Subject: 1/14 wheel loader for the catalogue

Hello,

We sell large construction models by catalogue to model clubs, hobby shops and colleges that train plant operators. Owners of our 1/14 tipper trucks want a machine to load them. Please design a radio-controlled hydraulic wheel loader, ready to run, with the proportions of a big quarry machine (full size: wheels about 2 m across, wheelbase about 4.5 m). We expect to sell 300 a year. It is a premium product: working hydraulics and faithful detail matter more than cost.

It must lift 15 kg to full height within 5 seconds and stay on its wheels with that load at full steering lock. A raised load may sink 5 mm a minute at most. The bucket should hold 1.5 litres, level with its sides, and tip over a truck side 200 mm high, 130 mm ahead of the front tyres. We also need one spare double-acting oil circuit at the front for later attachments.

It should travel at 15 m/min, climb a 1 in 5 ramp with a bucketful of sand, turn in a 1.2 m circle over the tyres, and keep all four wheels down with one of them on a 30 mm plank. It works outdoors on dry or damp sand and earth, not in rain.

It runs from our standard pack (11.1 V, 5.2 Ah, 116 × 43 × 35 mm, XT60 plug) for half an hour. The pack must change without tools. Control is by the 2.4 GHz hand transmitter that we already supply, and if the signal is lost everything must stop and hold.

With the arms down it must fit a case of 1,050 × 320 × 350 mm inside, and weigh under 30 kg so that two people can carry it.

We have a general machine and sheet-metal shop with welding, painting and 3D printing, and regular suppliers for castings, forgings, mouldings, rubber, gears, heat treatment and electronics.

Kind regards,
Product manager

---

## What 15 kg does to a small loader

Scale sets the wheels at 142 mm and the wheelbase at 324 mm. The arms are 287 mm from pivot to bucket pin, and the load sits 83 mm beyond that pin. Two cases follow.

- **Tipping.** With the arms level, the load is 288 mm ahead of the front axle. Two steel counterweights, 6.0 kg together and 493 mm behind that axle, balance 6.0 × 493 / 288 = 10 kg of it. Without them the loader would fall over with 15 kg. With them alone I estimate tipping at 19 kg straight and 16 kg at full lock, only 1 kg above the load. A 1.2 kg ballast bar, sawn from 30 mm flat steel, is therefore welded between the rear frame's side plates, 248 mm behind the hinge. At full lock it lies 162 + 248 × cos 43° = 343 mm behind the front axle and balances another 1.2 × 343 / 288 = 1.4 kg. That makes about 21 kg straight and 17 kg at full lock. In the tail it would do more, but swing further out to the side.
- **Lifting.** Load, bucket and arms ask about 59 N m at the arm pivot on the ground, 67 N m with the arms level and 51 N m at the top.

## Layout choices

| Question | Taken | Alternative | Why it loses |
|---|---|---|---|
| Steering | Hinge midway, 43° each way: 1.07 m circle | Front wheels steered 35° | 1.34 m circle |
| Bucket tilt | One cylinder pushes a lever | The same cylinder pulls at the same leverage | 1,036 N against about 1,040 N needed |
| Last reduction | 4:1 in each hub | All of it before the axles | Shafts would carry 12 N m instead of 3 |
| Rough ground | Rear axle rocks 11° | Both axles fixed | A wheel lifts on the 30 mm plank |
| Oil control | One pump, four valves | A reversing pump for each circuit | Three more 275 g pumps |

With the hinge midway, both axles follow the same curve. One shaft line can therefore drive both without a centre differential.

## Arms and cylinders at 35 bar

Two 18 mm lift cylinders push 891 N each. Their lever about the arm pivot is 65 mm on the ground, 54 mm with the arms level and 24 mm at the top: 116, 95 and 43 N m. The top looks short of the 51 N m needed. There, however, the loaded tilt cylinder pushes about 1,040 N along a line 30 mm ahead of the pivot and carries 31 N m itself.

The 21 mm tilt cylinder gives 1,212 N. At full height with the floor level that makes 16.5 N m at the bucket, where about 14.2 is needed. When the arms move with the bucket on a stop, the linkage drives this cylinder, so each of its ports has a 45 bar relief and make-up valve. The barrel wall then sees 4.5 MPa × 10.5 / 1.5 = 32 MPa.

Two 12 mm steering cylinders give 28 N m straight and 21 N m at lock. Twisting the front tyres with all 42 kg on them takes about 0.8 × 412 N × 14 mm = 4.6 N m.

The pump gives 0.8 L/min. At 35 bar that is 47 W from an 80 W motor. Full lift takes 33 cm³, or 2.5 s. The pump runs only while a valve is open, which saves the battery. Each valve is a rotary spool turned 30° either way by a servo, with 0.008 mm of play in its bore. That play sets how fast a load sinks.

## From motor to tyre

The ratios are 5.2 in the motor's gearbox, 2 in the transfer case, 38:13 at the bevels and 4 in the hubs: 122 in all. At 5,000 rpm the loader runs at 18 m/min. The gearbox's rated 0.7 N m becomes 231 N at the tyres before losses. The ramp with 3 kg of sand asks about 30 kg × 9.81 × (0.20 + 0.10) = 88 N.

Peak torque in the 5 mm shafts before the axles is 3 N m. The half shafts see no more: with all 42 kg on one axle, the tyres slip at 0.8 × 412 N × 0.071 m / 2 / 4 = 2.9 N m in each. Counting a flatted shaft as a 4.5 mm round, 3 N m is 168 MPa; without hub reduction it would be 670 MPa. The tyre's middle lies between the two hub bearings, so the wheel load does not overhang them.

The shaft to the front axle passes between two separate hinge pins, in tongues 85 mm apart.

## Materials and processes for 300 a year

Few pieces repay a press or moulding tool at this volume. The tyres do, at 1,200 a year. The 2,400 teeth suit investment casting.

| Pieces | Material | Process | What it asks of the shape |
|---|---|---|---|
| Frames, bucket, arms | S235, S355 | Laser, bending, welding | Tabs with 0.1 mm play; pivots reamed after welding |
| Cutting edge | 450 HB wear steel | Laser, bevelled | Riveted on |
| Teeth | Cast steel | Investment casting | Tip and adapter in one |
| Lever | 7075-T6 | Milling | Pockets open to the sides |
| Linkage pins; clevis pins | Stainless 420; 303 | Turning | Rounds, tapped or grooved for their keepers |
| Pivot bushes | Phosphor bronze | Turning | Pressed in |
| Cylinders | C45 barrels, brass glands and pistons, 303 rods | Turning | O-ring grooves |
| Gears | 16MnCr5 | Turning, tooth cutting, case-hardening | Open tooth ends |
| Shafts | 42CrMo4 | Turning | Flats instead of keys |
| Axle housings, hubs, rims | 6061-T6 | Milling, turning | Round pilots |
| Valve block; spools | Cast iron; stainless 420 | Milling; turning; both ground | Straight drilled galleries |
| Deck, hood, fenders | DC01 | Laser and bending | Inside radius at least the sheet's thickness |
| Cab, roof, seat, lamps | PA12 | Powder printing | Cab walls of 2 mm; thick pieces hollowed |
| Tyres | Natural rubber | Moulding | Split tread mould |

Bought parts include the motors with gearbox and pump, bevel sets, universal joints, bearings, servos, controllers, receiver, lamps, fittings and filter.

## Twelve hoses across one hinge

Four steering, four lift, two tilt and two spare hoses, all 4 mm, cross the hinge in a bow that straightens at full lock. The spare pair runs down the arms to self-sealing sockets level with the bucket pivot, so tipping draws hardly any extra hose.

## Building it and getting back in

Frames, arms and bucket are welded, reamed and painted, then bushed. Axles, gearbox, cylinders and valve are built as units. The gearbox and rear axle go into the rear frame, the front frame is pinned on, then come the lift and tilt cylinders, arms and bucket. Counterweights, equipment tray and tank follow, then the bodywork and wheels.

The hood lid and the radiator cowl sit on magnets. Under the first are battery and fuse, under the second oil filler and filter. The controllers are reached through the deck under the cab; its roof and then the cab itself must be unscrewed.

## Check against the brief

| Target | Verdict |
|---|---|
| Lift 15 kg through full travel | Met by calculation: 95 N m for 67 with the arms level, 43 + 31 for 51 at the top |
| Stand with 15 kg at full lock | To be tested: tipping estimated at 17 kg, 2 kg above the load |
| Full lift in 5 s | To be tested with cold oil: 2.5 s at full flow |
| Sink 5 mm a minute at most | To be tested: 2 to 3 mm estimated |
| Bucket 1.5 L | Met: 71 cm² × 25.6 cm = 1.8 L |
| Tip over 200 mm, 130 mm ahead | Met: 230 mm under the teeth, 156 mm ahead |
| Spare circuit | Met: a fourth valve feeds two sockets at the bucket |
| 15 m/min | Met: 18 m/min |
| Ramp of 1 in 5 | Met by calculation: 231 N before losses for 88 N |
| 1.2 m circle | Met: 1.07 m over the tyres |
| 30 mm plank | Met: 190 mm × tan 11° = 37 mm |
| Half an hour | Missed by estimate: 5.2 Ah / 10 A = 31 min would empty the pack; the usual 80% of it lasts 25 min |
| Pack fits, changes without tools | Met: 119 mm between the shelf's lips for 116 mm; magnetic lid, hook and loop band |
| Stop and hold on signal loss | To be tested: motors stop and valves shut, but with only a drag brake it may creep down a ramp, and would then need a parking brake |
| Existing transmitter | Open: the buyer must confirm six channels and a protocol that suits the receiver |
| Damp sand and earth | To be tested: the electrics are covered, not sealed |
| Case size | Met: 910 × 275 × 308 mm in 1,050 × 320 × 350 mm |
| Under 30 kg | Met: 24.7 kg planned, 26.6 kg by adding up the pieces |
| Premium cost | Not costed |

The weak spots come from my own trade-offs and stay open. More ballast would help with the load at lock, but add to the carrying weight and to the overhang when empty. A smaller lock helps in both cases: 40° still turns in 1.14 m. With 2 kg in hand by estimate, tipping at lock must be measured before release: with 15 kg, and also empty, when the weight behind the hinge hangs out to one side. Spool valves always leak a little; if the load sinks too fast, the lift cylinders need pilot-operated check valves. The running time falls about 5 minutes short by estimate, and must be tested with all the ballast aboard. For half an hour on 80% of the pack, the average draw must fall from 10 A to 8.3 A, or the buyer must agree to a larger pack.

design.py (build123d, millimetres) builds the pieces and their assembly, and ends with product, the parts list, where each made piece names the folder of its shop programs. Its other words: bodies: what moves as one, the first standing still; joins: how the copies of a body hold; joints: a tree, each at 0 in the pose drawn; stops: copies that meet at the end of a range; loops: pins that close a linkage; couples: gears, screws, belts and cables; rolls: how it runs on the floor; cables: drawn only; order: each copy with the way it comes from, and how far; show: about six seconds of the product at work; along: threaded on before the wire is fixed; digs: goes into the ground; yearly: how many are made in a year; spec: the ratings, loads, sizes and flows of such a product; drives: what moves each axis; tools: tool points with their payload. Part 1 of 5:

FILE: design.py
"""Radio-controlled hydraulic wheel loader, 1/14. x to its left, y to its tail, z up; the origin is on the floor under the steering hinge."""
import math
from copy import deepcopy
from functools import cache
from types import SimpleNamespace

from build123d import *


# Axes; pairs of numbers are (y, z)
AXLE_Y, AXLE_Z, TRACK_X = 162, 71, 95
ARM_PIVOT, BUCKET_PIVOT = (-80, 194), (-322, 40)
LEVER_PIVOT, LEVER_TOP, LEVER_FOOT, LINK_PIN = (-258, 125), (-256, 189), (-256, 52), (-315, 67)
LIFT_BASE, LIFT_EYE, TILT_BASE = (-59, 132), (-194, 105), (-110, 192)
STEER_BASE, STEER_EYE, STEER_Z = (31, -137), (42, 10), 89  # (x, y)
STEER_RANGE, LIFT_RANGE, DUMP_RANGE, ROLLBACK_RANGE, ROCK_RANGE = 43, 78, 124, 42, 11

# Stock, fits and threads
PLATE, DECK_T, SKIN, TRIM, PANE, ROD_D, ROD_BEND = 4, 1.6, 1.2, 0.8, 1, 2.5, 4
RUN, PIN_PLAY, PRESS, SEAT, SIDE_PLAY, CLIP_PLAY, TAB_PLAY, STOP_PLAY = 0.05, 0.07, 0.03, 0.006, 0.4, 0.5, 0.1, 0.3  # a pin has the play that its bush loses in pressing
PITCH = {1.6: 0.35, 2: 0.4, 2.5: 0.45, 3: 0.5, 4: 0.7, 5: 0.8, 8: 1}
CLEAR = {1.6: 1.9, 2: 2.4, 2.5: 2.9, 3: 3.4, 4: 4.5, 5: 5.5}
FLAG_T, FLAG_REACH, FLAG_SPREAD = 1.2, 10, 3.5

# Front frame
TOWER_IN, TOWER_OUT, TILT_EAR_X = 21, 47, 12.5
FRONT_DECK_Z, TOWER_TOP_Z, TOWER_BACK_Y = 97, 172, -55
TONGUE_T, TONGUE_Z, HINGE_R = 6, (51, 136), 11
FENDER = [(-150, 158.2), (-102, 158.2), (-88, 104)]
FENDER_OUT, POST, POST_TOP = 111, (81, -126), 198

# Arms and bucket
ARM_X, ARM_T, CROSS_TUBE, CROSS_TUBE_D, LEVER_W, LEVER_EAR_X, EYE_W, FORK_GAP = 33.5, 5, (-209, 126), 32, 22, 8, 8, 8.8
BUCKET_X, BUCKET_T, BUCKET_FLOOR, BUCKET_CENTRE, BUCKET_R, BUCKET_WRAP, BUCKET_TOP = 128, 1.5, 9, (-395, 55.5), 46.5, 132, 109
LIP_T, LIP_BACK, LIP_NOSE, TOOTH_PITCH, TOOTH_STEP, TOOTH_W = 4, -430, -488, 37, 7, 14
HITCH_Y, HITCH_T = -344, 3

# Axles, as distances from their middle
DIFF_HALF, DIFF_FACE, DIFF_BORE, DIFF_SCREW_R, NOSE_SCREW_R, JOURNAL = 15, 21, 33, 22, 12.6, (27, 35)
RING_X, RING_W, HUB_D, HUB_SCREW_R, BELL_END, HUB_FACE = 68, 11, 37, 16.5, 105, 114
HUB_MODULE, SUN_TEETH, RING_TEETH, PLANET_R, HUB_GEAR_W = 0.5, 18, 54, 9, 7
CROWN_TEETH, BEVEL_TEETH, SHAFT_D, PINION_D, WHEEL_SEAT_D, SHIM_T = 38, 13, 5, 6, 8, 0.5
TREAD_PITCHES, BEAD_R, WHEEL_BOLTS, WHEEL_BOLT_R = 26, 31, 24, 23.5

# Rear frame and what it carries
FRAME_X, FRAME_FRONT, FRAME_BOTTOM, FRAME_TAIL, BULKHEAD_Y = 40, 18, 46, 364, 40
CASE_Y, CASE_DEPTH, MOTOR_Z, WHEEL_TEETH, PINION_TEETH, CARDAN_Y = 44, 19, 101, 40, 20, 28
TRAY_Z, TRAY_T, BATTERY_Z = 123, 3, 189
VALVE_Y, VALVE_L, VALVE_X, VALVE_H, SPOOL_PITCH, SPOOL_D = 170, 84, 13, 32, 18, 8
TANK_Y, TANK_W, TANK_L, TANK_H, PUMP_Y, PUMP_Z = 325, 72, 56, 38, 276, 146
INNER_WEIGHT_Y, INNER_WEIGHT_L, INNER_WEIGHT_H = 292.5, 70, 50  # sawn from flat bar
BALLAST_Y, BALLAST_Z, BALLAST_L, BALLAST_H = 217, 86, 62, 30  # likewise; the gearbox passes in front of it on its way in

# Body
DECK_Z, DECK_X, DECK_FRONT, DECK_BACK = 177, 102, 17, 141
HOOD_X, HOOD_FRONT, HOOD_BACK, HOOD_TOP, HOOD_SLOPE = 55, 118, 272, 241, 3
COWL_X, COWL_TOP, COWL_SLOPE = 57, 233, 9.5
WEIGHT_X, WEIGHT_Z, WEIGHT_T, WEIGHT_FRONT, WEIGHT_BACK = 92, 77, 25, 280, 391
CAB_X, CAB_BACK, CAB_SILL, CAB_WAIST, CAB_TOP, CAB_TOP_X, CAB_WALL = 54, 99, 207, 222, 283, 48, 2
SCREEN_R, SCREEN_Y, SCREEN_LEAN = 100, -6, 5

LEFT, RIGHT, BACK, FORE, UP, DOWN = (1, 0, 0), (-1, 0, 0), (0, 1, 0), (0, -1, 0), (0, 0, 1), (0, 0, -1)
CUT, KEEP, HERE = Mode.SUBTRACT, Mode.INTERSECT, [Location()]
ON, UNDER = (Align.CENTER, Align.CENTER, Align.MIN), (Align.CENTER, Align.CENTER, Align.MAX)
S235, S355, DC01, STAINLESS = "mild steel S235", "structural steel S355", "steel DC01", "stainless steel 304"
ALUMINIUM, BRONZE, BRASS, GEAR_STEEL, PIN_STEEL = "aluminium 6061-T6", "phosphor bronze", "brass C360", "case-hardening steel 16MnCr5", "stainless steel 303"
YELLOW, BLACK, BRIGHT, BLACK_PLASTIC = "#dcae14 paint", "black paint", "stainless steel", "black plastic"


# ---------------------------------------------------------------- Sketches and features

def side(x=0):
    """The sketch plane (y, z) at x; it extrudes to the left."""
    return Plane.YZ.offset(x)


def plan(z=0):
    """The sketch plane (x, y) at z; it extrudes upward."""
    return Plane.XY.offset(z)


def front(y=0):
    """The sketch plane (x, z) at y; it extrudes forward."""
    return Plane.XZ.offset(-y)


def step(start, length, angle):
    """The point so far from start, at that angle."""
    return (start[0] + length * math.cos(math.radians(angle)), start[1] + length * math.sin(math.radians(angle)))


def heading(a, b):
    return math.degrees(math.atan2(b[1] - a[1], b[0] - a[0]))


def outline(corners, plane=Plane.XY):
    """A face through corners: (u, v) is sharp, (u, v, r) is rounded, (u, v, -c) is chamfered, and ((u, v), r) wraps a boss."""
    boss = [isinstance(c[0], tuple) for c in corners]
    spots = [c[0] if b else c[:2] for c, b in zip(corners, boss)]
    hand = math.copysign(1, sum(a[0] * b[1] - a[1] * b[0] for a, b in zip(spots, spots[1:] + spots[:1])))
    turns = [[Vector(p)] for p in spots]
    for k, corner in enumerate(corners):
        if boss[k]:
            (centre, r), before, after = corner, spots[k - 1], spots[(k + 1) % len(spots)]
            first = heading(centre, before) + hand * math.degrees(math.acos(r / math.dist(centre, before)))
            last = heading(centre, after) - hand * math.degrees(math.acos(r / math.dist(centre, after)))
            turns[k] = [Vector(step(centre, r, first + hand * share * (hand * (last - first) % 360))) for share in (0, 0.5, 1)]
    for k, corner in enumerate(corners):
        if len(corner) == 3:
            point, r = Vector(corner[:2]), corner[2]
            a, b = (turns[k - 1][-1] - point).normalized(), (turns[(k + 1) % len(turns)][0] - point).normalized()
            half = math.acos(a.dot(b)) / 2
            crown = point + (a + b).normalized() * (r / math.sin(half) - r)
            turns[k] = [point - a * r, point - b * r] if r < 0 else [point + a * (r / math.tan(half)), crown, point + b * (r / math.tan(half))]
    with BuildSketch(plane) as sketch:
        with BuildLine():
            for turn, following in zip(turns, turns[1:] + turns[:1]):
                if len(turn) > 1:
                    ThreePointArc(*turn) if len(turn) == 3 else Line(*turn)
                if (turn[-1] - following[0]).length > 1e-6:
                    Line(turn[-1], following[0])
        make_face()
    return sketch.sketch


def mirrored(half):
    """The corners of a whole outline from those of its half at positive u."""
    return [*half, *((-c[0], *c[1:]) for c in reversed(half) if not isinstance(c[0], tuple) and c[0])]


def oblong(u0, v0, u1, v1, plane=Plane.XY, r=0):
    return outline([(u, v, r) if r else (u, v) for u, v in ((u0, v0), (u1, v0), (u1, v1), (u0, v1))], plane)


def slot(u0, v0, u1, v1, plane=Plane.XY):
    """The opening that takes a tab of these sizes. Tabs locate a weldment's plates; its pivots are reamed in line, and it is painted, after welding."""
    return oblong(min(u0, u1) - TAB_PLAY, min(v0, v1) - TAB_PLAY, max(u0, u1) + TAB_PLAY, max(v0, v1) + TAB_PLAY, plane)


def circles(d, centres=((0, 0),), plane=Plane.XY):
    with BuildSketch(plane) as sketch:
        with Locations(*centres):
            Circle(d / 2)
    return sketch.sketch


def strip(path, t, plane):
    """The section of a sheet bent along a middle line; the inside radius is t, or a corner's third number."""
    faces = [], []
    for k, point in enumerate(path):
        come = heading(path[k - 1], point) if k else heading(point, path[1])
        turn = (heading(point, path[k + 1]) - come + 180) % 360 - 180 if k < len(path) - 1 else 0
        for face, way in zip(faces, (1, -1)):
            radius = (point[2] if len(point) > 2 else t) + t * (way * turn < 0)
            spot = step(point, way * t / 2 / math.cos(math.radians(turn / 2)), come + turn / 2 + 90)
            face.append((*spot, radius) if abs(turn) > 1e-6 else spot)
    return outline(faces[0] + faces[1][::-1], plane)


def contour(corners):
    """Half the section (radius, z) of a turned piece."""
    return outline(corners, Plane.XZ)


def gear_outline(module, count, plane=Plane.XY, phase=0, tip=1, root=1.25, backlash=0.05):
    """Involute teeth of 20 degrees; a tooth stands at phase pitches from the u axis."""
    pitch_r, pressure = module * count / 2, math.radians(20)
    base_r, root_r, tip_r = pitch_r * math.cos(pressure), pitch_r - root * module, pitch_r + tip * module

    def flank(r, tooth, way):
        roll = math.acos(min(base_r / r, 1))
        half = (math.pi * module / 2 - backlash) / (2 * pitch_r) + math.tan(pressure) - pressure - math.tan(roll) + roll
        return step((0, 0), r, (tooth + phase) * 360 / count + way * math.degrees(half))

    with BuildSketch(plane) as sketch:
        with BuildLine():
            for tooth in range(count):
                for way in (-1, 1):
                    ThreePointArc(*(flank(r, tooth, way) for r in (max(base_r, root_r), pitch_r, tip_r)))
                    if root_r < base_r:
                        Line(flank(root_r, tooth, way), flank(base_r, tooth, way))
                Line(flank(tip_r, tooth, -1), flank(tip_r, tooth, 1))
                Line(flank(root_r, tooth, 1), flank(root_r, tooth + 1, -1))
        make_face()
    return sketch.sketch


def drill(places, d, depth):
    """Holes that enter at each place and run down its -z."""
    with Locations(*places):
        Cylinder(d / 2, depth, align=UNDER, mode=CUT)


def tap(places, d, depth):
    """Blind threads, with the tap's core hole running two pitches further."""
    drill(places, d, depth)
    drill(places, d - PITCH[d], depth + 2 * PITCH[d])


def thread(d, start, end, male=False, pitch=None):
    start, end = ([0, 0, p] if isinstance(p, (int, float)) else list(p) for p in (start, end))
    return {"male": male, "d": d, "pitch": pitch or PITCH[d], "from": start, "to": end}


def bent_rod(path, d=ROD_D, r=ROD_BEND, bore=0):
    with BuildPart() as rod:
        with BuildLine() as line:
            FilletPolyline(*path, radius=r) if len(path) > 2 else Line(*path)
        with BuildSketch(Plane(path[0], z_dir=Vector(path[1]) - Vector(path[0]))):
            Circle(d / 2)
            if bore:
                Circle(bore / 2, mode=CUT)
        sweep(path=line.wire())
    return rod.part


# ---------------------------------------------------------------- Places and the parts list

def at(point, way=UP, across=None):
    """A place whose z points along way, and whose x points along across."""
    return Location(Plane(point, x_dir=across or ((0, 1, 0) if abs(way[0]) > 0.9 else (1, 0, 0)), z_dir=way))


def pair(point, way=LEFT, across=None):
    """A place on the left and its twin on the right."""
    other = lambda v: v and (-v[0], v[1], v[2])
    return [at(point, way, across), at(other(point), other(way), other(across))]


def twice(x, t):
    """An upright plate of thickness t, with its inner face at x on each side."""
    return [Pos(x, 0, 0), Pos(-x - t, 0, 0)]


def turned_over(z, t):
    """A lying piece of height t at z on the left, and the same one upside down on the right."""
    return [Pos(0, 0, z), Pos(0, 0, z + t) * Rot(0, 180, 0)]


def ring(r, count, z=0, start=0):
    return [Pos(*step((0, 0), r, start + 360 * k / count), z) for k in range(count)]


def within(frames, places):
    return [frame * place for frame in frames for place in places]


def sunk(places, depth):
    return within(places, [Pos(0, 0, -depth)])


PIECES, PLACES, BODIES, JOINS = {}, {}, {"rear frame": []}, []


def on(body, places):
    """Places on one body, or shared out evenly among several."""
    bodies = [body] if isinstance(body, str) else body
    return [(bodies[k * len(bodies) // len(places)], place) for k, place in enumerate(places)]


def listed(name, mounts, words):
    PIECES[name], PLACES[name] = words, [place for _, place in mounts]
    for k, (body, _) in enumerate(mounts, 1):
        BODIES.setdefault(body, []).append(f"{name}-{k}")


def made(name, material, finish, mounts, **words):
    listed(name, mounts, {"folder": name.lower().replace(" ", "_"), "material": material, "finish": finish, **words})


def bought(name, sold_as, mounts, **words):
    bright = {"finish": BRIGHT} if sold_as.startswith(("ISO4762", "ISO7380")) else {}
    listed(name, mounts, {"bought": sold_as, **bright, **words})


def copies(name, *numbers):
    return [f"{name}-{k}" for k in numbers or range(1, len(PLACES[name]) + 1)]


def join(kind, some, others):
    """Joins each of some to its share of the others; a piece's name stands for all its copies."""
    some, others = (copies(c) if isinstance(c, str) else c for c in (some, others))
    count = max(len(some), len(others))
    JOINS.extend([some[k * len(some) // count], others[k * len(others) // count], kind] for k in range(count))


# ---------------------------------------------------------------- Standard parts

@cache
def make_cap_screw(d, length):
    head, key = {1.6: (3, 1.5), 2: (3.8, 1.5), 2.5: (4.5, 2), 3: (5.5, 2.5), 4: (7, 3), 5: (8.5, 4)}[d]
    with BuildPart() as screw:
        revolve(contour([(0, -length), (d / 2, -length), (d / 2, 0), (head / 2, 0), (head / 2, d), (0, d)]), Axis.Z)
        with BuildSketch(plan(d)):
            RegularPolygon(key / 2, 6, major_radius=False)
        extrude(amount=-0.55 * d, mode=CUT)
    return screw.part


@cache
def make_button_screw(d, length):
    head, height, key = {2.2: (4.2, 1.8, 1.3), 2.5: (4.7, 1.4, 1.5), 3: (5.7, 1.65, 2), 4: (7.6, 2.2, 2.5)}[d]
    with BuildPart() as screw:
        revolve(contour([(0, -length), (d / 2, -length), (d / 2, 0), (head / 2, 0), (head / 2, 0.3 * height), (0.28 * head, height), (0, height)]), Axis.Z)
        with BuildSketch(plan(height)):
            RegularPolygon(key / 2, 6, major_radius=False)
        extrude(amount=-0.6 * height, mode=CUT)
    return screw.part


@cache
def make_set_screw(d, length):
    with BuildPart() as screw:
        revolve(contour([(0, -length), (d / 2, -length, -0.12 * d), (d / 2, 0), (0, 0)]), Axis.Z)
        with BuildSketch():
            RegularPolygon(d / 4, 6, major_radius=False)
        extrude(amount=-0.4 * length, mode=CUT)
    return screw.part


@cache
def make_sleeve(bore, outer, length):
    """Washers, spacers, dowels and other plain rounds."""
    with BuildPart() as sleeve:
        revolve(oblong(bore / 2, 0, outer / 2, length, Plane.XZ), Axis.Z)
    return sleeve.part


@cache
def make_rivet(d, grip):
    with BuildPart() as rivet:
        revolve(contour([(0, -grip - d / 2), (0.5 * d, -grip - d / 2), (0.85 * d, -grip), (d / 2, -grip), (d / 2, 0), (0.85 * d, 0), (0.5 * d, d / 2), (0, d / 2)]), Axis.Z)
    return rivet.part


@cache
def make_o_ring(bore, cord=1.5):
    with BuildPart() as seal:
        Torus((bore + cord) / 2, cord / 2)
    return seal.part


@cache
def make_e_clip():
    with BuildPart() as clip:
        Cylinder(4.5, 0.7, align=ON)
        Cylinder(2, 0.7, align=ON, mode=CUT)
        extrude(outline([(0, -1.65), (1.5, -1.65), (5, -2.6), (5, 2.6), (1.5, 1.65), (0, 1.65)]), 0.7, mode=CUT)
    return clip.part


BEARING_W, JOURNAL_FIT = 5, {626: 0.006, 685: 0.006, 6801: 0.01}
BEARINGS = {626: (6, 19, 6), 685: (5, 11, BEARING_W), 686: (6, 13, BEARING_W), 6800: (10, 19, BEARING_W), 6801: (12, 21, BEARING_W)}


def seat(size):
    """The radius of a bearing's housing bore, M7."""
    return (BEARINGS[size][1] - SEAT) / 2


def journal_r(size):
    """The radius of the shaft under a bearing, m5."""
    return (BEARINGS[size][0] + JOURNAL_FIT[size]) / 2


def make_inner_ring(size):
    bore, outer, width = BEARINGS[size]
    return make_sleeve(bore, bore + 0.32 * (outer - bore), width)


def make_outer_ring(size):
    bore, outer, width = BEARINGS[size]
    return make_sleeve(bore + 0.38 * (outer - bore), outer, width)


def bearings(name, size, places, turning, standing):
    bought(f"{name} inner ring", f"BEARING {size}", on(turning, places))
    bought(f"{name} outer ring", f"BEARING {size}", on(standing, places))


# ---------------------------------------------------------------- Pins and bushes

def bush(bore, length):
    with BuildPart() as part:
        r = bore / 2 + 1 + PRESS / 2
        revolve(contour([(bore / 2, 0, -0.3), (r, 0, -0.3), (r, length, -0.3), (bore / 2, length, -0.3)]), Axis.Z)
    return part.part


def flag_pin(d, length):
    """A pivot pin that hangs from z = 0, tapped there for its flag."""
    with BuildPart() as pin:
        revolve(contour([(0, -length), ((d - PIN_PLAY) / 2, -length, -0.6), ((d - PIN_PLAY) / 2, 0, -0.3), (0, 0)]), Axis.Z)
        tap(HERE, 3, 6)
    return pin.part


def clevis_pin(grip):
    """A headed pin of 6 mm, grooved for a DIN 6799 clip of 4."""
    r, groove = (6 - PIN_PLAY) / 2, -grip - CLIP_PLAY
    with BuildPart() as pin:
        revolve(contour([(0, groove - 2.3), (r, groove - 2.3, -0.4), (r, groove - 0.8), (2, groove - 0.8), (2, groove), (r, groove), (r, 0), (4.5, 0), (4.5, 1.2, -0.3), (0, 1.2)]), Axis.Z)
    return pin.part


def flagged(x, centre, angle):
    """The outer ends of a left and a right cross pin, with the flag pointing at that angle."""
    return pair((x, *centre), LEFT, (0, *step((0, 0), 1, angle)))


def flag_holes(places):
    return within(places, [Pos(FLAG_REACH, y, 0) for y in (-FLAG_SPREAD, FLAG_SPREAD)])


def flag_spots(centre, angle):
    return [step(step(centre, FLAG_REACH, angle), way * FLAG_SPREAD, angle + 90) for way in (-1, 1)]


@cache
def make_pin_flag():
    with BuildPart() as flag:
        neck, bar = FLAG_REACH - 2.2, FLAG_SPREAD + 2.3
        extrude(outline([((0, 0), 4.8), (neck, -2.2), (neck, -bar, 1.5), (FLAG_REACH + 2.2, -bar, 1.5), (FLAG_REACH + 2.2, bar, 1.5), (neck, bar, 1.5), (neck, 2.2)]), FLAG_T)
        extrude(circles(CLEAR[3]), FLAG_T, mode=CUT)
        extrude(circles(CLEAR[1.6], flag_spots((0, 0), 0)), FLAG_T, mode=CUT)
    return flag.part


TOWER_FACE, HITCH_EARS, LINK_EAR_X = TOWER_OUT + PLATE, (25, 43), FORK_GAP / 2
FLAG_ANGLE = {"arm": -60, "lift": 100, "tilt": 28, "bucket": -150, "lever": 0, "top": -90, "foot": 90, "link": 180}
GAP_UNDER, GAP_OVER = 1, 1.5  # room at each tongue for the bushes' flanges and the scatter of welding
HINGE_PLATES_Z = [z + dz for z in TONGUE_Z for dz in (-GAP_UNDER - PLATE, TONGUE_T + GAP_OVER)]
FLAG_PINS = {  # name: diameter, length, mounts
    "Arm pin": (8, 30, on("front frame", flagged(TOWER_FACE, ARM_PIVOT, FLAG_ANGLE["arm"]))),
    "Cylinder pin": (6, 30, on("front frame", flagged(TOWER_FACE, LIFT_BASE, FLAG_ANGLE["lift"]))),
    "Tilt pin": (6, 2 * (TILT_EAR_X + PLATE), on("front frame", flagged(TILT_EAR_X + PLATE, TILT_BASE, FLAG_ANGLE["tilt"])[:1])),
    "Bucket pin": (8, 22, on("bucket", flagged(HITCH_EARS[1] + PLATE, BUCKET_PIVOT, FLAG_ANGLE["bucket"])) + on("arms", flagged(LEVER_W / 2, LEVER_PIVOT, FLAG_ANGLE["lever"])[:1])),
    "Lever pin": (6, 22, on("lever", flagged(LEVER_W / 2, LEVER_TOP, FLAG_ANGLE["top"])[:1] + flagged(LEVER_W / 2, LEVER_FOOT, FLAG_ANGLE["foot"])[:1])),
    "Link pin": (6, FORK_GAP + 2 * PLATE, on("bucket", flagged(LINK_EAR_X + PLATE, LINK_PIN, FLAG_ANGLE["link"])[1:])),
    "Hinge pin": (8, 16.5, on("rear frame", [at((0, 0, HINGE_PLATES_Z[0]), DOWN, BACK), at((0, 0, HINGE_PLATES_Z[3] + PLATE), UP, FORE)])),
}
FLAGS = [mount for _, _, mounts in FLAG_PINS.values() for mount in mounts]
for pin_name, (_, _, pin_mounts) in FLAG_PINS.items():
    made(pin_name, "stainless steel 420", BRIGHT, pin_mounts)
made("Pin flag", STAINLESS, BRIGHT, FLAGS)
bought("Pin screw, thread lock", "ISO7380 M3x6", [(body, place * Pos(0, 0, FLAG_T)) for body, place in FLAGS])
bought("Flag screw", "ISO4762 M1.6x4", [(body, hole * Pos(0, 0, FLAG_T)) for body, place in FLAGS for hole in flag_holes([place])])


@cache
def make_flag_pin(name):
    return flag_pin(*FLAG_PINS[name][:2])


# ---------------------------------------------------------------- Bucket

BUCKET_OUT = BUCKET_X + BUCKET_T
GUARD_FOOT, GUARD_L, GUARD_STARTS = (-453, 15), 38, (2, 43)
RIBS_X, TALL_RIBS_X, EYE_X = (82, 113), (12.5, 51), 63
TEETH = [(way * (k + 0.5) * TOOTH_PITCH, LIP_NOSE + k * TOOTH_STEP) for way in (1, -1) for k in range(4)]
LIP_RIVETS = [(-8, LIP_NOSE + 9), (0, LIP_NOSE + 9), (8, LIP_NOSE + 9), *((way * (k * TOOTH_PITCH + dx), LIP_NOSE + 9 + (k - 0.5 + dx / TOOTH_PITCH) * TOOTH_STEP) for way in (1, -1) for k in (1, 2, 3) for dx in (-8, 0, 8))]
EDGE_T, EDGE_REACH, EDGE_BEVEL = 2.5, 11, 20
HITCH_SCREWS = [at((x, HITCH_Y + HITCH_T, z), BACK) for x in (17, -17) for z in (31, 92)]
SIDE_HOLE = (-384, 57)
HITCH_COUPLINGS = pair((17, HITCH_Y + HITCH_T, BUCKET_PIVOT[1]), BACK, UP)  # level with the pivot, so that dumping takes no hose
HITCH_Z, HITCH_TAB, LINK_TAB, ROLLBACK_STOP_Z, DUMP_STOP_Z = (24, 100), (34, 50), (60, 76), 90, 32
ARM_MID, ARM_TIP_R, ARM_BROW, ARM_BELLY = ARM_X + ARM_T / 2, 15, ((-285, 97), (-293, 85)), (-203, 86)


def on_shell(along, out=0):
    """A point of the spill guard: along it from the end of the roll, and out from its inner face."""
    return step(step(BUCKET_CENTRE, BUCKET_R + out, BUCKET_WRAP - 90), along, BUCKET_WRAP)


GUARD_ANGLE = heading(GUARD_FOOT, on_shell(50, -1))


def on_guard(along, inward=0):
    return step(step(GUARD_FOOT, along, GUARD_ANGLE), inward, GUARD_ANGLE - 90)


@cache
def make_bucket_shell():
    middle = BUCKET_R + BUCKET_T / 2
    knee = (BUCKET_CENTRE[0] + middle * math.tan(math.radians(BUCKET_WRAP / 2)), BUCKET_FLOOR - BUCKET_T / 2, BUCKET_R)
    spill = Plane((0, *on_shell(0)), x_dir=LEFT, z_dir=(0, *step((0, 0), -1, BUCKET_WRAP - 90)))
    with BuildPart() as shell:
        extrude(strip([(LIP_BACK, knee[1]), knee, on_shell(70, BUCKET_T / 2)], BUCKET_T, side()), BUCKET_X, both=True)
        for way in (1, -1):
            extrude(outline([(way * x, s) for x, s in ((BUCKET_X, 50), (116, 61), (63, 61), (55, 70), (55, 72), (BUCKET_X, 72))], spill), 4, both=True, mode=CUT)
    return shell.part


@cache
def make_bucket_side():
    eyes = [on_guard(start + s, -2) for start in GUARD_STARTS for s in (6, GUARD_L - 6)]
    with BuildPart() as plate:
        extrude(outline([(LIP_BACK, BUCKET_FLOOR - BUCKET_T), (BUCKET_CENTRE, BUCKET_R + BUCKET_T + 0.05), (-355, 90), (-355, BUCKET_TOP), (-380, BUCKET_TOP + 2), on_shell(50, BUCKET_T), on_shell(50, -1),
                         GUARD_FOOT, (-452, 13.4), (-440, 11.6), (-440, BUCKET_FLOOR), (LIP_BACK, BUCKET_FLOOR)], side()), BUCKET_T)
        extrude(circles(5.6, eyes, side()), BUCKET_T)
        extrude(circles(2.2, eyes, side()), BUCKET_T, mode=CUT)
        extrude(circles(2.5, [SIDE_HOLE], side()), BUCKET_T, mode=CUT)
        extrude(circles(1.7, [on_guard(start + s, 9) for start in GUARD_STARTS for s in (7, GUARD_L - 7)], side()), BUCKET_T, mode=CUT)
    return plate.part


@cache
def make_side_guard():
    with BuildPart() as guard:
        extrude(outline([(-GUARD_L / 2, -0.5, 1), (GUARD_L / 2, -0.5, 1), (GUARD_L / 2, -6.5), (16, -6.5), ((GUARD_L / 2 - 7, -9), 2.8), (8, -6.5), (-8, -6.5), ((7 - GUARD_L / 2, -9), 2.8), (-16, -6.5), (-GUARD_L / 2, -6.5)], side()), BUCKET_T)
        extrude(circles(1.7, [(way * (GUARD_L / 2 - 7), -9) for way in (1, -1)], side()), BUCKET_T, mode=CUT)
    return guard.part


@cache
def make_wear_plate():
    with BuildPart() as plate:
        extrude(outline([(-435, 13), (-428, 10), (-372, 10, 36), (-356, 32), (-420, 47)], side()), 1.5)
    return plate.part


@cache
def make_side_pad():
    with BuildPart() as pad:
        extrude(oblong(-381, 86, -370, 99, side(), 1), TRIM)
    return pad.part


def spade(reach, seat):
    """The front edge of the spade nose on the left, reach ahead of the teeth's seats, with a seat or notch at each tooth."""
    corners = []
    for x, y in TEETH[:4]:
        for way in (-1, 1):
            edge = (x + way * (TOOTH_W / 2 + 0.5), y - reach + (way * 1.4 if reach and (way > 0 or y > LIP_NOSE) else 0))
            corners += [edge, (edge[0], y + seat)][::-way] if reach else [edge]
    return corners


@cache
def make_lip():
    edge = spade(0, 0)
    with BuildPart() as lip:
        extrude(outline(mirrored([*edge[1:], (edge[-1][0], LIP_BACK, 3)]), plan(BUCKET_FLOOR - LIP_T)), LIP_T)
        extrude(circles(1.7, LIP_RIVETS, plan(BUCKET_FLOOR - LIP_T)), LIP_T, mode=CUT)
    return lip.part


EDGE_Z = BUCKET_FLOOR - LIP_T - EDGE_T
EDGE_HALF = spade(EDGE_REACH, 0.5)[:-2]
EDGE_LINES = [((-EDGE_HALF[0][0], EDGE_HALF[0][1]), EDGE_HALF[0]), *((EDGE_HALF[k], EDGE_HALF[k + 1]) for k in (3, 7, 11)),
              *(((-EDGE_HALF[k + 1][0], EDGE_HALF[k + 1][1]), (-EDGE_HALF[k][0], EDGE_HALF[k][1])) for k in (3, 7, 11))]
EDGE_LAND = 0.5


@cache
def make_cutting_edge():
    with BuildPart() as edge:
        extrude(outline(mirrored([*EDGE_HALF, (EDGE_HALF[-1][0], -450), (0, LIP_NOSE + 16)]), plan(EDGE_Z)), EDGE_T)
        extrude(circles(1.7, LIP_RIVETS, plan(EDGE_Z)), EDGE_T, mode=CUT)
        for a, b in EDGE_LINES:
            across = Plane((*step(a, -3, heading(a, b)), EDGE_Z + EDGE_LAND), x_dir=(*step((0, 0), 1, heading(a, b) + 90), 0), z_dir=(*step((0, 0), 1, heading(a, b)), 0))
            extrude(outline([step((0, 0), -1, EDGE_BEVEL), step((0, 0), 8, EDGE_BEVEL), (-1, 3)], across), math.dist(a, b) + 6, mode=CUT)
    return edge.part


@cache
def make_tooth():
    """Tip and weld-on adapter in one casting; the seat against the lip is at y = 0."""
    with BuildPart() as tooth:
        extrude(outline([(0, 0), (0, BUCKET_FLOOR), (26, BUCKET_FLOOR), (26, 11.2), (9, 13.2, 3), (3, 16.5, 3), (-5, 15.5, 6), (-31, 2.6), (-31, 0.6), (-12, 0)], side()), TOOTH_W / 2, both=True)
        extrude(outline(mirrored([(4.2, -31, 1), (TOOTH_W / 2, -9), (TOOTH_W / 2, 9), (4.4, 26, 2.5)])), 20, mode=KEEP)
        extrude(outline([(-27, 3), (-7, 12), (-7, 15.6), (-14, 12.6), (-27, 4.7)], side()), 1.2, both=True)
        extrude(circles(5, [(-6, 8)], side()), TOOTH_W / 2 + 0.9, both=True)
    return tooth.part


@cache
def make_top_box():
    t, back = 1.5, -355
    foot = BUCKET_CENTRE[1] + math.sqrt((BUCKET_R + BUCKET_T) ** 2 - (back - t - BUCKET_CENTRE[0]) ** 2)
    nose = on_shell(0, BUCKET_T)[0] + (BUCKET_TOP - t - on_shell(0, BUCKET_T)[1]) / math.tan(math.radians(BUCKET_WRAP))
    with BuildPart() as box:
        extrude(strip([(nose, BUCKET_TOP - t / 2), (back - t / 2, BUCKET_TOP - t / 2), (back - t / 2, foot)], t, side()), BUCKET_X, both=True)
    return box.part


def guard_rib(length):
    with BuildPart() as rib:
        extrude(outline([(-361.5, BUCKET_TOP), (-374, BUCKET_TOP), (-377, BUCKET_TOP + 3.5, 1.5), on_shell(36, BUCKET_T), on_shell(length, BUCKET_T), on_shell(length, 4.5), (-376, 127, 40), (-361.5, BUCKET_TOP + 2.5)], side()), BUCKET_T / 2, both=True)
    return rib.part


make_guard_rib, make_tall_rib = cache(lambda: guard_rib(60)), cache(lambda: guard_rib(69))


@cache
def make_lifting_eye():
    with BuildPart() as eye:
        extrude(outline([(-6, 0), (6, 0), ((0, 5.5), 4.2)], side()), BUCKET_T / 2, both=True)
        extrude(circles(4.5, [(0, 5.5)], side()), BUCKET_T, both=True, mode=CUT)
    return eye.part


@cache
def make_bucket_mount():
    middle, top = HITCH_Y - HITCH_T / 2, BUCKET_TOP + HITCH_T / 2
    with BuildPart() as mount:
        extrude(strip([(-361, top), (middle, top), (middle, 24)], HITCH_T, side()), 70, both=True)
        drill(sunk(HITCH_SCREWS, HITCH_T), 3, HITCH_T)
        for way in (1, -1):
            extrude(oblong(way * 24, 34, way * 46, 92, front(HITCH_Y), 5), HITCH_T, mode=CUT)
    return mount.part


@cache
def make_hitch_plate():
    face, (low, high) = front(HITCH_Y + HITCH_T), HITCH_Z
    tabs = [*((x, *HITCH_TAB) for x in HITCH_EARS), (LINK_EAR_X, *LINK_TAB), (ARM_MID - PLATE / 2, ROLLBACK_STOP_Z, high), (ARM_MID - PLATE / 2, low, DUMP_STOP_Z)]
    with BuildPart() as plate:
        extrude(oblong(-52, low, 52, high, face, 3), HITCH_T)
        for x, z0, z1 in tabs:
            for way in (1, -1):
                extrude(slot(way * x, z0, way * (x + PLATE), z1, face), HITCH_T, mode=CUT)
        drill(HITCH_SCREWS, CLEAR[3], HITCH_T)
        drill(HITCH_COUPLINGS, 5, HITCH_T)
    return plate.part


def seen_from_bucket(point, tilt):
    """Where a point of the arms lies against the bucket, when that has tilted so far."""
    return step(BUCKET_PIVOT, math.dist(BUCKET_PIVOT, point), heading(BUCKET_PIVOT, point) + tilt)


def stop_face(edge, tilt, *heights):
    """Points at these heights on an edge of the arms, at that tilt."""
    (y0, z0), (y1, z1) = (seen_from_bucket(point, tilt) for point in edge)
    return [(y0 + (y1 - y0) * (z - z0) / (z1 - z0), z) for z in heights]


@cache
def make_rollback_stop():
    y, low, high = HITCH_Y + HITCH_T, ROLLBACK_STOP_Z, HITCH_Z[1]
    with BuildPart() as stop:
        extrude(outline([(HITCH_Y, low), (y, low), (y, low - 4), *stop_face(ARM_BROW, ROLLBACK_RANGE + STOP_PLAY, low + 2.5, low + 6.5), (y, high), (HITCH_Y, high)], side()), PLATE)
    return stop.part


@cache
def make_dump_stop():
    y, low, high = HITCH_Y + HITCH_T, HITCH_Z[0], DUMP_STOP_Z
    heel = step(BUCKET_PIVOT, ARM_TIP_R, heading(BUCKET_PIVOT, ARM_BELLY) - math.degrees(math.acos(ARM_TIP_R / math.dist(BUCKET_PIVOT, ARM_BELLY))))
    with BuildPart() as stop:
        extrude(outline([(HITCH_Y, low), *stop_face((heel, ARM_BELLY), -DUMP_RANGE - STOP_PLAY, low, high - 2), (y + 2, high + 3), (y, high + 3), (y, high), (HITCH_Y, high)], side()), PLATE)
    return stop.part


@cache
def make_attachment_coupling():
    """The hose enters from behind; a tool's plug opens the poppet in the socket, which points along x."""
    with BuildPart() as coupling:
        add(make_nipple())
        Cylinder(2.5, 6, align=ON)
        Cylinder(2.5, 3, align=UNDER)
        revolve(outline([(0, 4.5), (0, 7.5), (7, 7.5), (7, 8), (15, 8), (15, 6.5), (10, 6.5), (10, 4.5)], front()), Axis((0, 0, 4.5), LEFT))
        drill([Pos(0, 0, 9)], 2, 5.5)
    return coupling.part


@cache
def make_hitch_ear():
    y = HITCH_Y + HITCH_T
    with BuildPart() as ear:
        extrude(outline([(y, 24), (-306, 21, 6), (-307, 52, 12), (-322, 57, 12), (y, 60)], side()), PLATE)
        extrude(oblong(HITCH_Y, HITCH_TAB[0], y, HITCH_TAB[1], side()), PLATE)
        extrude(circles(8, [BUCKET_PIVOT], side()), PLATE, mode=CUT)
        extrude(circles(1.6, flag_spots(BUCKET_PIVOT, FLAG_ANGLE["bucket"]), side()), PLATE, mode=CUT)
    return ear.part


@cache
def make_link_ear():
    y = HITCH_Y + HITCH_T
    with BuildPart() as ear:
        extrude(outline([(y, 50), (LINK_PIN, 8.5), (y, 86)], side()), PLATE)
        extrude(oblong(HITCH_Y, LINK_TAB[0], y, LINK_TAB[1], side()), PLATE)
        extrude(circles(6, [LINK_PIN], side()), PLATE, mode=CUT)
        extrude(circles(1.6, flag_spots(LINK_PIN, FLAG_ANGLE["link"]), side()), PLATE, mode=CUT)
    return ear.part


GUARD_SEATS = [Pos(0, *on_guard(start + GUARD_L / 2)) * Rot(GUARD_ANGLE, 0, 0) for start in GUARD_STARTS]
made("Bucket shell", S235, YELLOW, on("bucket", HERE))
made("Bucket side", S235, YELLOW, on("bucket", twice(BUCKET_X, BUCKET_T)))
made("Side guard", S235, YELLOW, on("bucket", within([Pos(x, 0, 0) for x in (BUCKET_OUT, BUCKET_X - BUCKET_T, -BUCKET_X, -BUCKET_OUT - BUCKET_T)], GUARD_SEATS)))
bought("Guard rivet", "RIVET 1.6x4.5", on("bucket", [p for start in GUARD_STARTS for s in (7, GUARD_L - 7) for p in pair((BUCKET_OUT + BUCKET_T, *on_guard(start + s, 9)))]), finish=YELLOW)
made("Wear plate", S235, YELLOW, on("bucket", twice(BUCKET_OUT, 1.5)))
made("Side pad", DC01, YELLOW, on("bucket", twice(BUCKET_OUT, TRIM)))
made("Lip", S355, YELLOW, on("bucket", HERE))
made("Cutting edge", "wear steel 450 HB", YELLOW, on("bucket", HERE))
bought("Edge rivet", "RIVET 1.6x6.5", on("bucket", [Pos(x, y, BUCKET_FLOOR) for x, y in LIP_RIVETS]), finish=YELLOW)
made("Tooth", "cast steel", YELLOW, on("bucket", [Pos(x, y, 0) for x, y in TEETH]))
made("Top box", S235, YELLOW, on("bucket", HERE))
made("Guard rib", S235, YELLOW, on("bucket", [Pos(way * x, 0, 0) for x in RIBS_X for way in (1, -1)]))
made("Tall rib", S235, YELLOW, on("bucket", [Pos(way * x, 0, 0) for x in TALL_RIBS_X for way in (1, -1)]))
made("Lifting eye", S235, YELLOW, on("bucket", [Pos(way * EYE_X, -369, BUCKET_TOP) for way in (1, -1)]))
made("Bucket mount", S235, YELLOW, on("bucket", HERE))
made("Hitch plate", S235, BLACK, on("bucket", HERE))
made("Hitch ear", S235, BLACK, on("bucket", [p for x in HITCH_EARS for p in twice(x, PLATE)]))
made("Link ear", S235, BLACK, on("bucket", twice(LINK_EAR_X, PLATE)))
made("Rollback stop", S235, BLACK, on("bucket", twice(ARM_MID - PLATE / 2, PLATE)))
made("Dump stop", S235, BLACK, on("bucket", twice(ARM_MID - PLATE / 2, PLATE)))
# The two spare lines end in shut sockets, for a grab or a fork that is bolted on in place of the bucket
bought("Attachment coupling", "self-sealing angle coupling socket for 4 mm hose, on a swivel stud M5", on("bucket", HITCH_COUPLINGS), material="brass", finish="chrome", grams=6, threads=[thread(5, -3, 0, True)])
bought("Hitch screw, thread lock", "ISO4762 M3x6", on("bucket", HITCH_SCREWS))
for part in ("Bucket side", "Lip", "Top box", "Guard rib", "Tall rib"):  # laser welds
    join("weld", part, "Bucket shell")
for part in ("Guard rib", "Tall rib", "Lifting eye", "Bucket mount", "Bucket side"):
    join("weld", part, "Top box")
for part, base in (("Wear plate", "Bucket side"), ("Side pad", "Bucket side"), ("Tooth", "Lip"), ("Bucket side", "Lip"), ("Bucket mount", "Bucket shell"), ("Hitch ear", "Hitch plate"), ("Link ear", "Hitch plate"),
                   ("Rollback stop", "Hitch plate"), ("Dump stop", "Hitch plate")):
    join("weld", part, base)

# ---------------------------------------------------------------- Arms, lever and link

BOSS_D, CROSS_TUBE_WALL, COLLAR_D, COLLAR_T = 18, 2, 36, 3
COLLAR_SPOTS = [step(CROSS_TUBE, way * 11, 42) for way in (1, -1)]
TOP_BOSS_L, TIP_BOSS_L = TOWER_OUT - TOWER_IN - PLATE - 2 * SIDE_PLAY, HITCH_EARS[1] - HITCH_EARS[0] - PLATE - 2 * SIDE_PLAY
STRIP_START, STRIP_ANGLE, STRIP_L, STRIP_T = (-300, 42), 35, 100, 3
STRIP_SPOTS = [step(STRIP_START, s, STRIP_ANGLE) for s in (4, 16, STRIP_L - 16, STRIP_L - 4)]
LEVER_HUB_X, LEVER_RING_T, SECTOR_T, SECTOR_ANGLES = LEVER_EAR_X - SIDE_PLAY, 1, 1.5, (135, 180, 225)
WEB_X = LEVER_HUB_X - LEVER_RING_T
SECTOR_SPOTS = [step(LEVER_PIVOT, 15.5, a) for a in SECTOR_ANGLES]
NOSE = (-264, 195), (-277, 165)
CAP_SPOTS = [step(step(NOSE[0], s, heading(*NOSE)), 3.6, heading(*NOSE) + 90) for s in (14, 19)]


@cache
def make_arm():
    with BuildPart() as arm:
        extrude(outline([(ARM_PIVOT, 12), (-193, 176, 30), (-252, 108, 45), *ARM_BROW, (-294, 63, 18), (-311, 55), (BUCKET_PIVOT, ARM_TIP_R), (*ARM_BELLY, 20), (-194, 96), (LIFT_EYE, 8),
                         (-189.5, 114), (-189.5, 118), (-150, 151.5, 90), (-100, 175.5)], side()), ARM_T)
        extrude(circles(BOSS_D + 0.2, [ARM_PIVOT, BUCKET_PIVOT], side()), ARM_T, mode=CUT)
        for d, spots in ((8, [LIFT_EYE]), (11, [(-164, 161)]), (9, [(-254, 85)]), (3.2, [(-152, 167), (-119, 182), (-98, 194)]), (CLEAR[2], COLLAR_SPOTS), (1.6, STRIP_SPOTS)):
            extrude(circles(d, spots, side()), ARM_T, mode=CUT)
    return arm.part


def arm_boss(length):
    with BuildPart() as boss:
        revolve(oblong(5, 0, BOSS_D / 2, length, Plane.XZ, -0.4), Axis.Z)
    return boss.part


make_top_boss, make_tip_boss = cache(lambda: arm_boss(TOP_BOSS_L)), cache(lambda: arm_boss(TIP_BOSS_L))
make_top_bush, make_tip_bush = cache(lambda: bush(8, TOP_BOSS_L)), cache(lambda: bush(8, TIP_BOSS_L))
make_eye_bush, make_lever_bush = cache(lambda: bush(6, EYE_W)), cache(lambda: bush(8, 2 * LEVER_HUB_X))


@cache
def make_cross_tube():
    with BuildPart() as tube:
        extrude(circles(CROSS_TUBE_D, plane=side()), ARM_X - COLLAR_T, both=True)
        extrude(circles(CROSS_TUBE_D - 2 * CROSS_TUBE_WALL, plane=side()), ARM_X, both=True, mode=CUT)
    return tube.part


@cache
def make_tube_collar():
    """Its spigot centres the cross tube, and two screws hold the arm to it for welding; z = 0 lies on the arm."""
    spigot = CROSS_TUBE_D / 2 - CROSS_TUBE_WALL - 0.15
    with BuildPart() as collar:
        revolve(contour([(7, 0), (COLLAR_D / 2, 0), (COLLAR_D / 2, -COLLAR_T, -0.8), (spigot, -COLLAR_T), (spigot, -2 * COLLAR_T, -0.5), (7, -2 * COLLAR_T)]), Axis.Z)
        drill(ring(math.dist(CROSS_TUBE, COLLAR_SPOTS[0]), 2), 2, 2 * COLLAR_T)
    return collar.part


@cache
def make_lever_ear():
    t = LEVER_W / 2 - LEVER_EAR_X
    with BuildPart() as ear:
        extrude(outline([(LEVER_PIVOT, 10), step(CROSS_TUBE, CROSS_TUBE_D / 2 + 1.5, -92), step(CROSS_TUBE, 12, -92), step(CROSS_TUBE, 12, 92), step(CROSS_TUBE, CROSS_TUBE_D / 2 + 1.5, 92)], side()), t)
        extrude(circles(CROSS_TUBE_D, [CROSS_TUBE], side()), t, mode=CUT)
        extrude(circles(8, [LEVER_PIVOT], side()), t, mode=CUT)
        extrude(circles(1.6, flag_spots(LEVER_PIVOT, FLAG_ANGLE["lever"]), side()), t, mode=CUT)
    return ear.part


@cache
def make_ear_gusset():
    y = CROSS_TUBE[0] - CROSS_TUBE_D / 2
    with BuildPart() as gusset:
        extrude(outline([(LEVER_W / 2, y), (ARM_X - COLLAR_T - 1, y), (ARM_X - COLLAR_T - 1, y - 1.5), (LEVER_W / 2 + 1.5, y - 13), (LEVER_W / 2, y - 13)]), 2)
    return gusset.part


@cache
def make_arm_guard():
    with BuildPart() as guard:
        with BuildSketch(side()):
            with Locations(step(STRIP_START, STRIP_L / 2, STRIP_ANGLE)):
                RectangleRounded(STRIP_L, 8, 1, rotation=STRIP_ANGLE)
        extrude(amount=STRIP_T)
        extrude(circles(CLEAR[1.6], STRIP_SPOTS, side()), STRIP_T, mode=CUT)
    return guard.part


def lever_slots():
    return [oblong(-FORK_GAP / 2, z0, FORK_GAP / 2, z1, front(-230), 3.2) for z0, z1 in ((174, 204), (38, 67))]


@cache
def make_lever():
    half = LEVER_W / 2
    with BuildPart() as lever:
        extrude(outline([(LEVER_TOP, 9), (*NOSE[0],), (*NOSE[1], 40), (-283, 122, 150), (-268, 68), (LEVER_FOOT, 8.5), (-247, 72, 60), (-248, 174)], side()), half, both=True)
        for x, way in ((half, -1), (-half, 1)):
            extrude(outline([(-250.5, 171, 3.2), (-271.5, 171, 3.2), (-280.5, 124, 100), (-266.5, 72, 3.2), (-249.6, 72, 3.2), (-250, 100), (-240, 100), (-240, 150), (-250.4, 150)], side(x)), way * (half - WEB_X), mode=CUT)
        for slot in lever_slots():
            extrude(slot, 70, mode=CUT)
        extrude(circles(10, [LEVER_PIVOT], side()), half, both=True, mode=CUT)
        extrude(circles(6, [LEVER_TOP, LEVER_FOOT], side()), half, both=True, mode=CUT)
        tap([at((half, *p), LEFT) for p in flag_spots(LEVER_TOP, FLAG_ANGLE["top"]) + flag_spots(LEVER_FOOT, FLAG_ANGLE["foot"])], 1.6, 4)
        tap([place for p in CAP_SPOTS for place in pair((half, *p))], 1.6, 4)
        tap([at((WEB_X, *p), LEFT) for p in SECTOR_SPOTS], 1.6, 4)
    return lever.part


@cache
def make_lever_ring():
    with BuildPart() as washer:
        extrude(circles(24), LEVER_RING_T)
        extrude(circles(10.2), LEVER_RING_T, mode=CUT)
    return washer.part


@cache
def make_lever_cap():
    """A bright shield over the lever's nose, bent round its cheeks."""
    angle, x = heading(*NOSE), LEVER_W / 2 + TRIM / 2
    along = Plane((0, *NOSE[0]), x_dir=LEFT, z_dir=(0, *step((0, 0), 1, angle)))
    with BuildPart() as cap:
        extrude(strip([(x, -6), (x, 1.5 * TRIM), (-x, 1.5 * TRIM), (-x, -6)], TRIM, along.offset(11)), 11)
        extrude(oblong(-9, TRIM, 9, 2 * TRIM, along.offset(1)), 26)
        for way in (1, -1):
            extrude(outline([(way * 9, 23), (way * 9, 27), (way * 4, 27)], Plane(along.origin, x_dir=LEFT, z_dir=-along.y_dir)), -3, mode=CUT)
        extrude(circles(CLEAR[1.6], CAP_SPOTS, side()), LEVER_W, both=True, mode=CUT)
    return cap.part


@cache
def make_lever_sector():
    with BuildPart() as sector:
        with BuildSketch(side()):
            with BuildLine(mode=Mode.PRIVATE) as middle:
                ThreePointArc(*SECTOR_SPOTS)
            SlotArc(middle.edge(), 5.5)
        extrude(amount=SECTOR_T)
        extrude(circles(CLEAR[1.6], SECTOR_SPOTS, side()), SECTOR_T, mode=CUT)
    return sector.part


@cache
def make_link():
    length = math.dist(LEVER_FOOT, LINK_PIN)
    with BuildPart() as link:
        extrude(outline([((0, 0), 7), (11, -4, 8), (length - 11, -4, 8), ((length, 0), 7), (length - 11, 4, 8), (11, 4, 8)], side()), EYE_W / 2, both=True)
        extrude(circles(8, [(0, 0), (length, 0)], side()), EYE_W, both=True, mode=CUT)
    return link.part


HOSE_X = ARM_X - 2.5
CLIP_L, CLIP_SPOTS = 12, (((-172, 172), 205), ((-264, 74), 222))  # middle and heading
CLIP_ENDS = [[(HOSE_X, *step(middle, way * CLIP_L / 2, angle)) for way in (-1, 0, 1)] for middle, angle in CLIP_SPOTS]
SPARE_LINE = [(28, -132, 198), *CLIP_ENDS[0], (28, -206, 150), (27, -228, 133), (29, -243, 101), *CLIP_ENDS[1], (22, -294, 52), (17, -315, 42)]


@cache
def make_hose_clip():
    with BuildPart() as clip:
        extrude(oblong(-CLIP_L / 2, -3.5, CLIP_L / 2, 3.5, plan(-2.5), 1), 0.4)
        extrude(outline([(-2.8, -2.3), (2.8, -2.3), ((0, 0), 2.7)], side()), CLIP_L / 2, both=True)
        extrude(circles(4.2, plane=side()), CLIP_L, both=True, mode=CUT)
    return clip.part


HOSE_CLIPS = [p for middle, angle in CLIP_SPOTS for p in pair((HOSE_X, *middle), RIGHT, (0, *step((0, 0), 1, angle)))]
TOP_BOSSES, TIP_BOSSES = pair((ARM_MID - TOP_BOSS_L / 2, *ARM_PIVOT)), pair((ARM_MID - TIP_BOSS_L / 2, *BUCKET_PIVOT))
made("Arm", S355, YELLOW, on("arms", twice(ARM_X, ARM_T)))
made("Top boss", S355, YELLOW, on("arms", TOP_BOSSES))
made("Tip boss", S355, YELLOW, on("arms", TIP_BOSSES))
made("Top bush", BRONZE, "bronze", on("arms", TOP_BOSSES))
made("Tip bush", BRONZE, "bronze", on("arms", TIP_BOSSES))
made("Cross tube", S235, YELLOW, on("arms", [Pos(0, *CROSS_TUBE)]))
made("Tube collar", S235, YELLOW, on("arms", flagged(ARM_X, CROSS_TUBE, heading(CROSS_TUBE, COLLAR_SPOTS[0]))))
bought("Collar screw", "ISO4762 M2x10", on("arms", [place for p in COLLAR_SPOTS for place in pair((ARM_X + ARM_T, *p))]), finish=YELLOW)
made("Lever ear", S355, YELLOW, on("arms", twice(LEVER_EAR_X, LEVER_W / 2 - LEVER_EAR_X)))
made("Ear gusset", S235, YELLOW, on("arms", turned_over(CROSS_TUBE[1] - 1, 2)))
made("Arm guard", S235, YELLOW, on("arms", twice(ARM_X + ARM_T, STRIP_T)))
bought("Arm guard screw", "ISO4762 M1.6x6", on("arms", [place for p in STRIP_SPOTS for place in pair((ARM_X + ARM_T + STRIP_T, *p))]))
bought("Hose clip", "self-adhesive saddle for a 4 mm hose", on("arms", HOSE_CLIPS), material=STAINLESS, finish=BRIGHT, grams=1)
made("Lever", "aluminium 7075-T6", YELLOW, on("lever", HERE))
made("Lever bush", BRONZE, "bronze", on("lever", [at((-LEVER_HUB_X, *LEVER_PIVOT), LEFT)]))
made("Lever ring", DC01, YELLOW, on("lever", pair((WEB_X, *LEVER_PIVOT))))
made("Lever cap", STAINLESS, BRIGHT, on("lever", HERE))
bought("Lever cap screw", "ISO4762 M1.6x4", on("lever", [place for p in CAP_SPOTS for place in pair((LEVER_W / 2 + TRIM, *p))]))
made("Lever sector", STAINLESS, BRIGHT, on("lever", [Pos(WEB_X, 0, 0)]))
bought("Sector screw", "ISO4762 M1.6x4", on("lever", [at((WEB_X + SECTOR_T, *p), LEFT) for p in SECTOR_SPOTS]))

made("Link", S355, YELLOW, on("link", [Pos(0, *LEVER_FOOT) * Rot(heading(LEVER_FOOT, LINK_PIN), 0, 0)]))
made("Eye bush", BRONZE, "bronze", on("arms", pair((ARM_MID - EYE_W / 2, *LIFT_EYE))) + on("link", [at((-EYE_W / 2, *p), LEFT) for p in (LEVER_FOOT, LINK_PIN)]))
for part, base in (("Top boss", "Arm"), ("Tip boss", "Arm"), ("Tube collar", "Arm"), ("Tube collar", "Cross tube"), ("Lever ear", "Cross tube"), ("Ear gusset", "Lever ear"), ("Ear gusset", "Cross tube")):
    join("weld", part, base)
for part, base in (("Top bush", "Top boss"), ("Tip bush", "Tip boss"), ("Lever bush", "Lever"), (copies("Eye bush", 1, 2), "Arm"), (copies("Eye bush", 3, 4), "Link")):
    join("press", part, base)
join("glue", "Lever ring", "Lever")
join("glue", "Hose clip", 2 * copies("Arm"))

# ---------------------------------------------------------------- Front frame

AXLE_SCREWS = [(x, y) for x in (6, -6) for y in (13, -13)]
STEER_LUG_Z, FRONT_BLOCK_Y = STEER_Z - 8 - PLATE, -58
BLOCK_SCREWS = pair((11, FRONT_BLOCK_Y + 4, TONGUE_Z[0]), DOWN)
FENDER_SPOTS = [(-130, 150), (-122, 150)]
PIPE_D, PIPE_WALL, PIPE_BEND, PIPE_Y, PIPE_REACH, PIPE_FOOT = 3, 0.5, 9, -64, 29, TOWER_TOP_Z - 6
PIPES = {"Upper pipe": (5, 221, 21), "Lower pipe": (15, 211, 16)}  # x, height, and the splay that points them past the tilt cylinder
DECK_TABS, FOOT_TAB, TONGUE_TAB, TOP_TAB = ((-128, -113), (-80, -65)), (-100, -70), (-92, -76), (-96, -80)  # from y to y
SLOPE = (-140, FRONT_DECK_Z + PLATE), (-102, TOWER_TOP_Z)


@cache
def make_tower_plate():
    bottom, axle = TONGUE_Z[0] + TONGUE_T, AXLE_Z + 12.1
    with BuildPart() as plate:
        extrude(outline([(ARM_PIVOT, 12.5), (TOWER_BACK_Y, 197, 12), (-53, 153, 10), (LIFT_BASE, 17), (TOWER_BACK_Y, 108, 8), (TOWER_BACK_Y, bottom), (-112, bottom), (-140, 64, 8), (-149, axle, 2), (-188, axle, 2), (-188, 94, 4)], side()), PLATE)
        extrude(oblong(FOOT_TAB[0], TONGUE_Z[0], FOOT_TAB[1], bottom, side()), PLATE)
        for y0, y1 in DECK_TABS:
            extrude(slot(y0, FRONT_DECK_Z, y1, FRONT_DECK_Z + PLATE, side()), PLATE, mode=CUT)
        for d, spots in ((8, [ARM_PIVOT]), (6, [LIFT_BASE]), (3.2, [(-112, 170), (-62, 171)]), (2.5, FENDER_SPOTS), (1.6, flag_spots(ARM_PIVOT, FLAG_ANGLE["arm"]) + flag_spots(LIFT_BASE, FLAG_ANGLE["lift"]))):
            extrude(circles(d, spots, side()), PLATE, mode=CUT)
    return plate.part


@cache
def make_inner_plate():
    foot = FRONT_DECK_Z + PLATE
    with BuildPart() as plate:
        extrude(outline([(ARM_PIVOT, 12.5), (TOWER_BACK_Y, 190, 12), (-48, 132, 30), (TOWER_BACK_Y, foot), (-172, foot), (-172, foot + 6)], side()), PLATE)
        for y0, y1 in DECK_TABS:
            extrude(oblong(y0, FRONT_DECK_Z, y1, foot, side()), PLATE)
        for z, t in ((TONGUE_Z[1], TONGUE_T), (TOWER_TOP_Z, PLATE)):
            extrude(slot(TONGUE_TAB[0], z, TONGUE_TAB[1], z + t, side()), PLATE, mode=CUT)
        for d, spots in ((8, [ARM_PIVOT]), (6, [LIFT_BASE]), (3.2, [(-150, 118)])):
            extrude(circles(d, spots, side()), PLATE, mode=CUT)
    return plate.part


@cache
def make_front_deck():
    with BuildPart() as deck:
        extrude(outline(mirrored([(TOWER_OUT, TOWER_BACK_Y), (TOWER_OUT, -145), (TOWER_IN + PLATE, -145, 2), (TOWER_IN + PLATE, -182, 5)])), PLATE)
        for y0, y1 in DECK_TABS:
            extrude(oblong(-TOWER_FACE, y0, TOWER_FACE, y1), PLATE)
            for way in (1, -1):
                extrude(slot(way * TOWER_IN, y0, way * (TOWER_IN + PLATE), y1), PLATE, mode=CUT)
        extrude(circles(CLEAR[4], [(x, y - AXLE_Y) for x, y in AXLE_SCREWS]), PLATE, mode=CUT)
        extrude(circles(6, [(way * STEER_BASE[0], STEER_BASE[1]) for way in (1, -1)]), PLATE, mode=CUT)
    return deck.part


@cache
def make_lower_tongue():
    """Its shoulders meet the rear frame one degree past full lock, as a second stop behind the inner cylinder's end of stroke."""
    stop = [tuple(Vector(x, FRAME_FRONT).rotate(Axis.Z, -STEER_RANGE - 1))[:2] for x in (FRAME_X - 3, FRAME_X + 8)]
    with BuildPart() as tongue:
        extrude(outline(mirrored([((0, 0), HINGE_R), (16, -9, 6), *stop, (TOWER_FACE, -40), (TOWER_FACE, -112)])), TONGUE_T)
        extrude(circles(10), TONGUE_T, mode=CUT)
        extrude(oblong(-30, -130, 30, -68, r=8), TONGUE_T, mode=CUT)
        for way in (1, -1):
            extrude(slot(way * TOWER_OUT, FOOT_TAB[0], way * TOWER_FACE, FOOT_TAB[1]), TONGUE_T, mode=CUT)
        drill(within([Pos(0, 0, -TONGUE_Z[0])], BLOCK_SCREWS), CLEAR[3], TONGUE_T)
    return tongue.part


@cache
def make_upper_tongue():
    with BuildPart() as tongue:
        extrude(outline(mirrored([((0, 0), HINGE_R), (TOWER_IN, -45), (TOWER_IN, -100)])), TONGUE_T)
        extrude(oblong(-TOWER_IN - PLATE, TONGUE_TAB[0], TOWER_IN + PLATE, TONGUE_TAB[1]), TONGUE_T)
        extrude(circles(10), TONGUE_T, mode=CUT)
    return tongue.part


@cache
def make_hinge_bush():
    r, length = 5 + PRESS / 2, TONGUE_T / 2 - 0.1
    with BuildPart() as part:
        revolve(contour([(4, -length), (r, -length, -0.3), (r, 0), (8, 0), (8, 0.9), (4, 0.9, -0.3)]), Axis.Z)
    return part.part


@cache
def make_tower_top():
    with BuildPart() as plate:
        extrude(oblong(-TOWER_IN, SLOPE[1][0], TOWER_IN, -58), PLATE)
        extrude(oblong(-TOWER_IN - PLATE, TONGUE_TAB[0], TOWER_IN + PLATE, TONGUE_TAB[1]), PLATE)
        for way in (1, -1):
            extrude(slot(way * TILT_EAR_X, TOP_TAB[0], way * (TILT_EAR_X + PLATE), TOP_TAB[1]), PLATE, mode=CUT)
        extrude(circles(PIPE_D + 0.1, [(way * x, PIPE_Y) for x, *_ in PIPES.values() for way in (1, -1)]), PLATE, mode=CUT)
    return plate.part
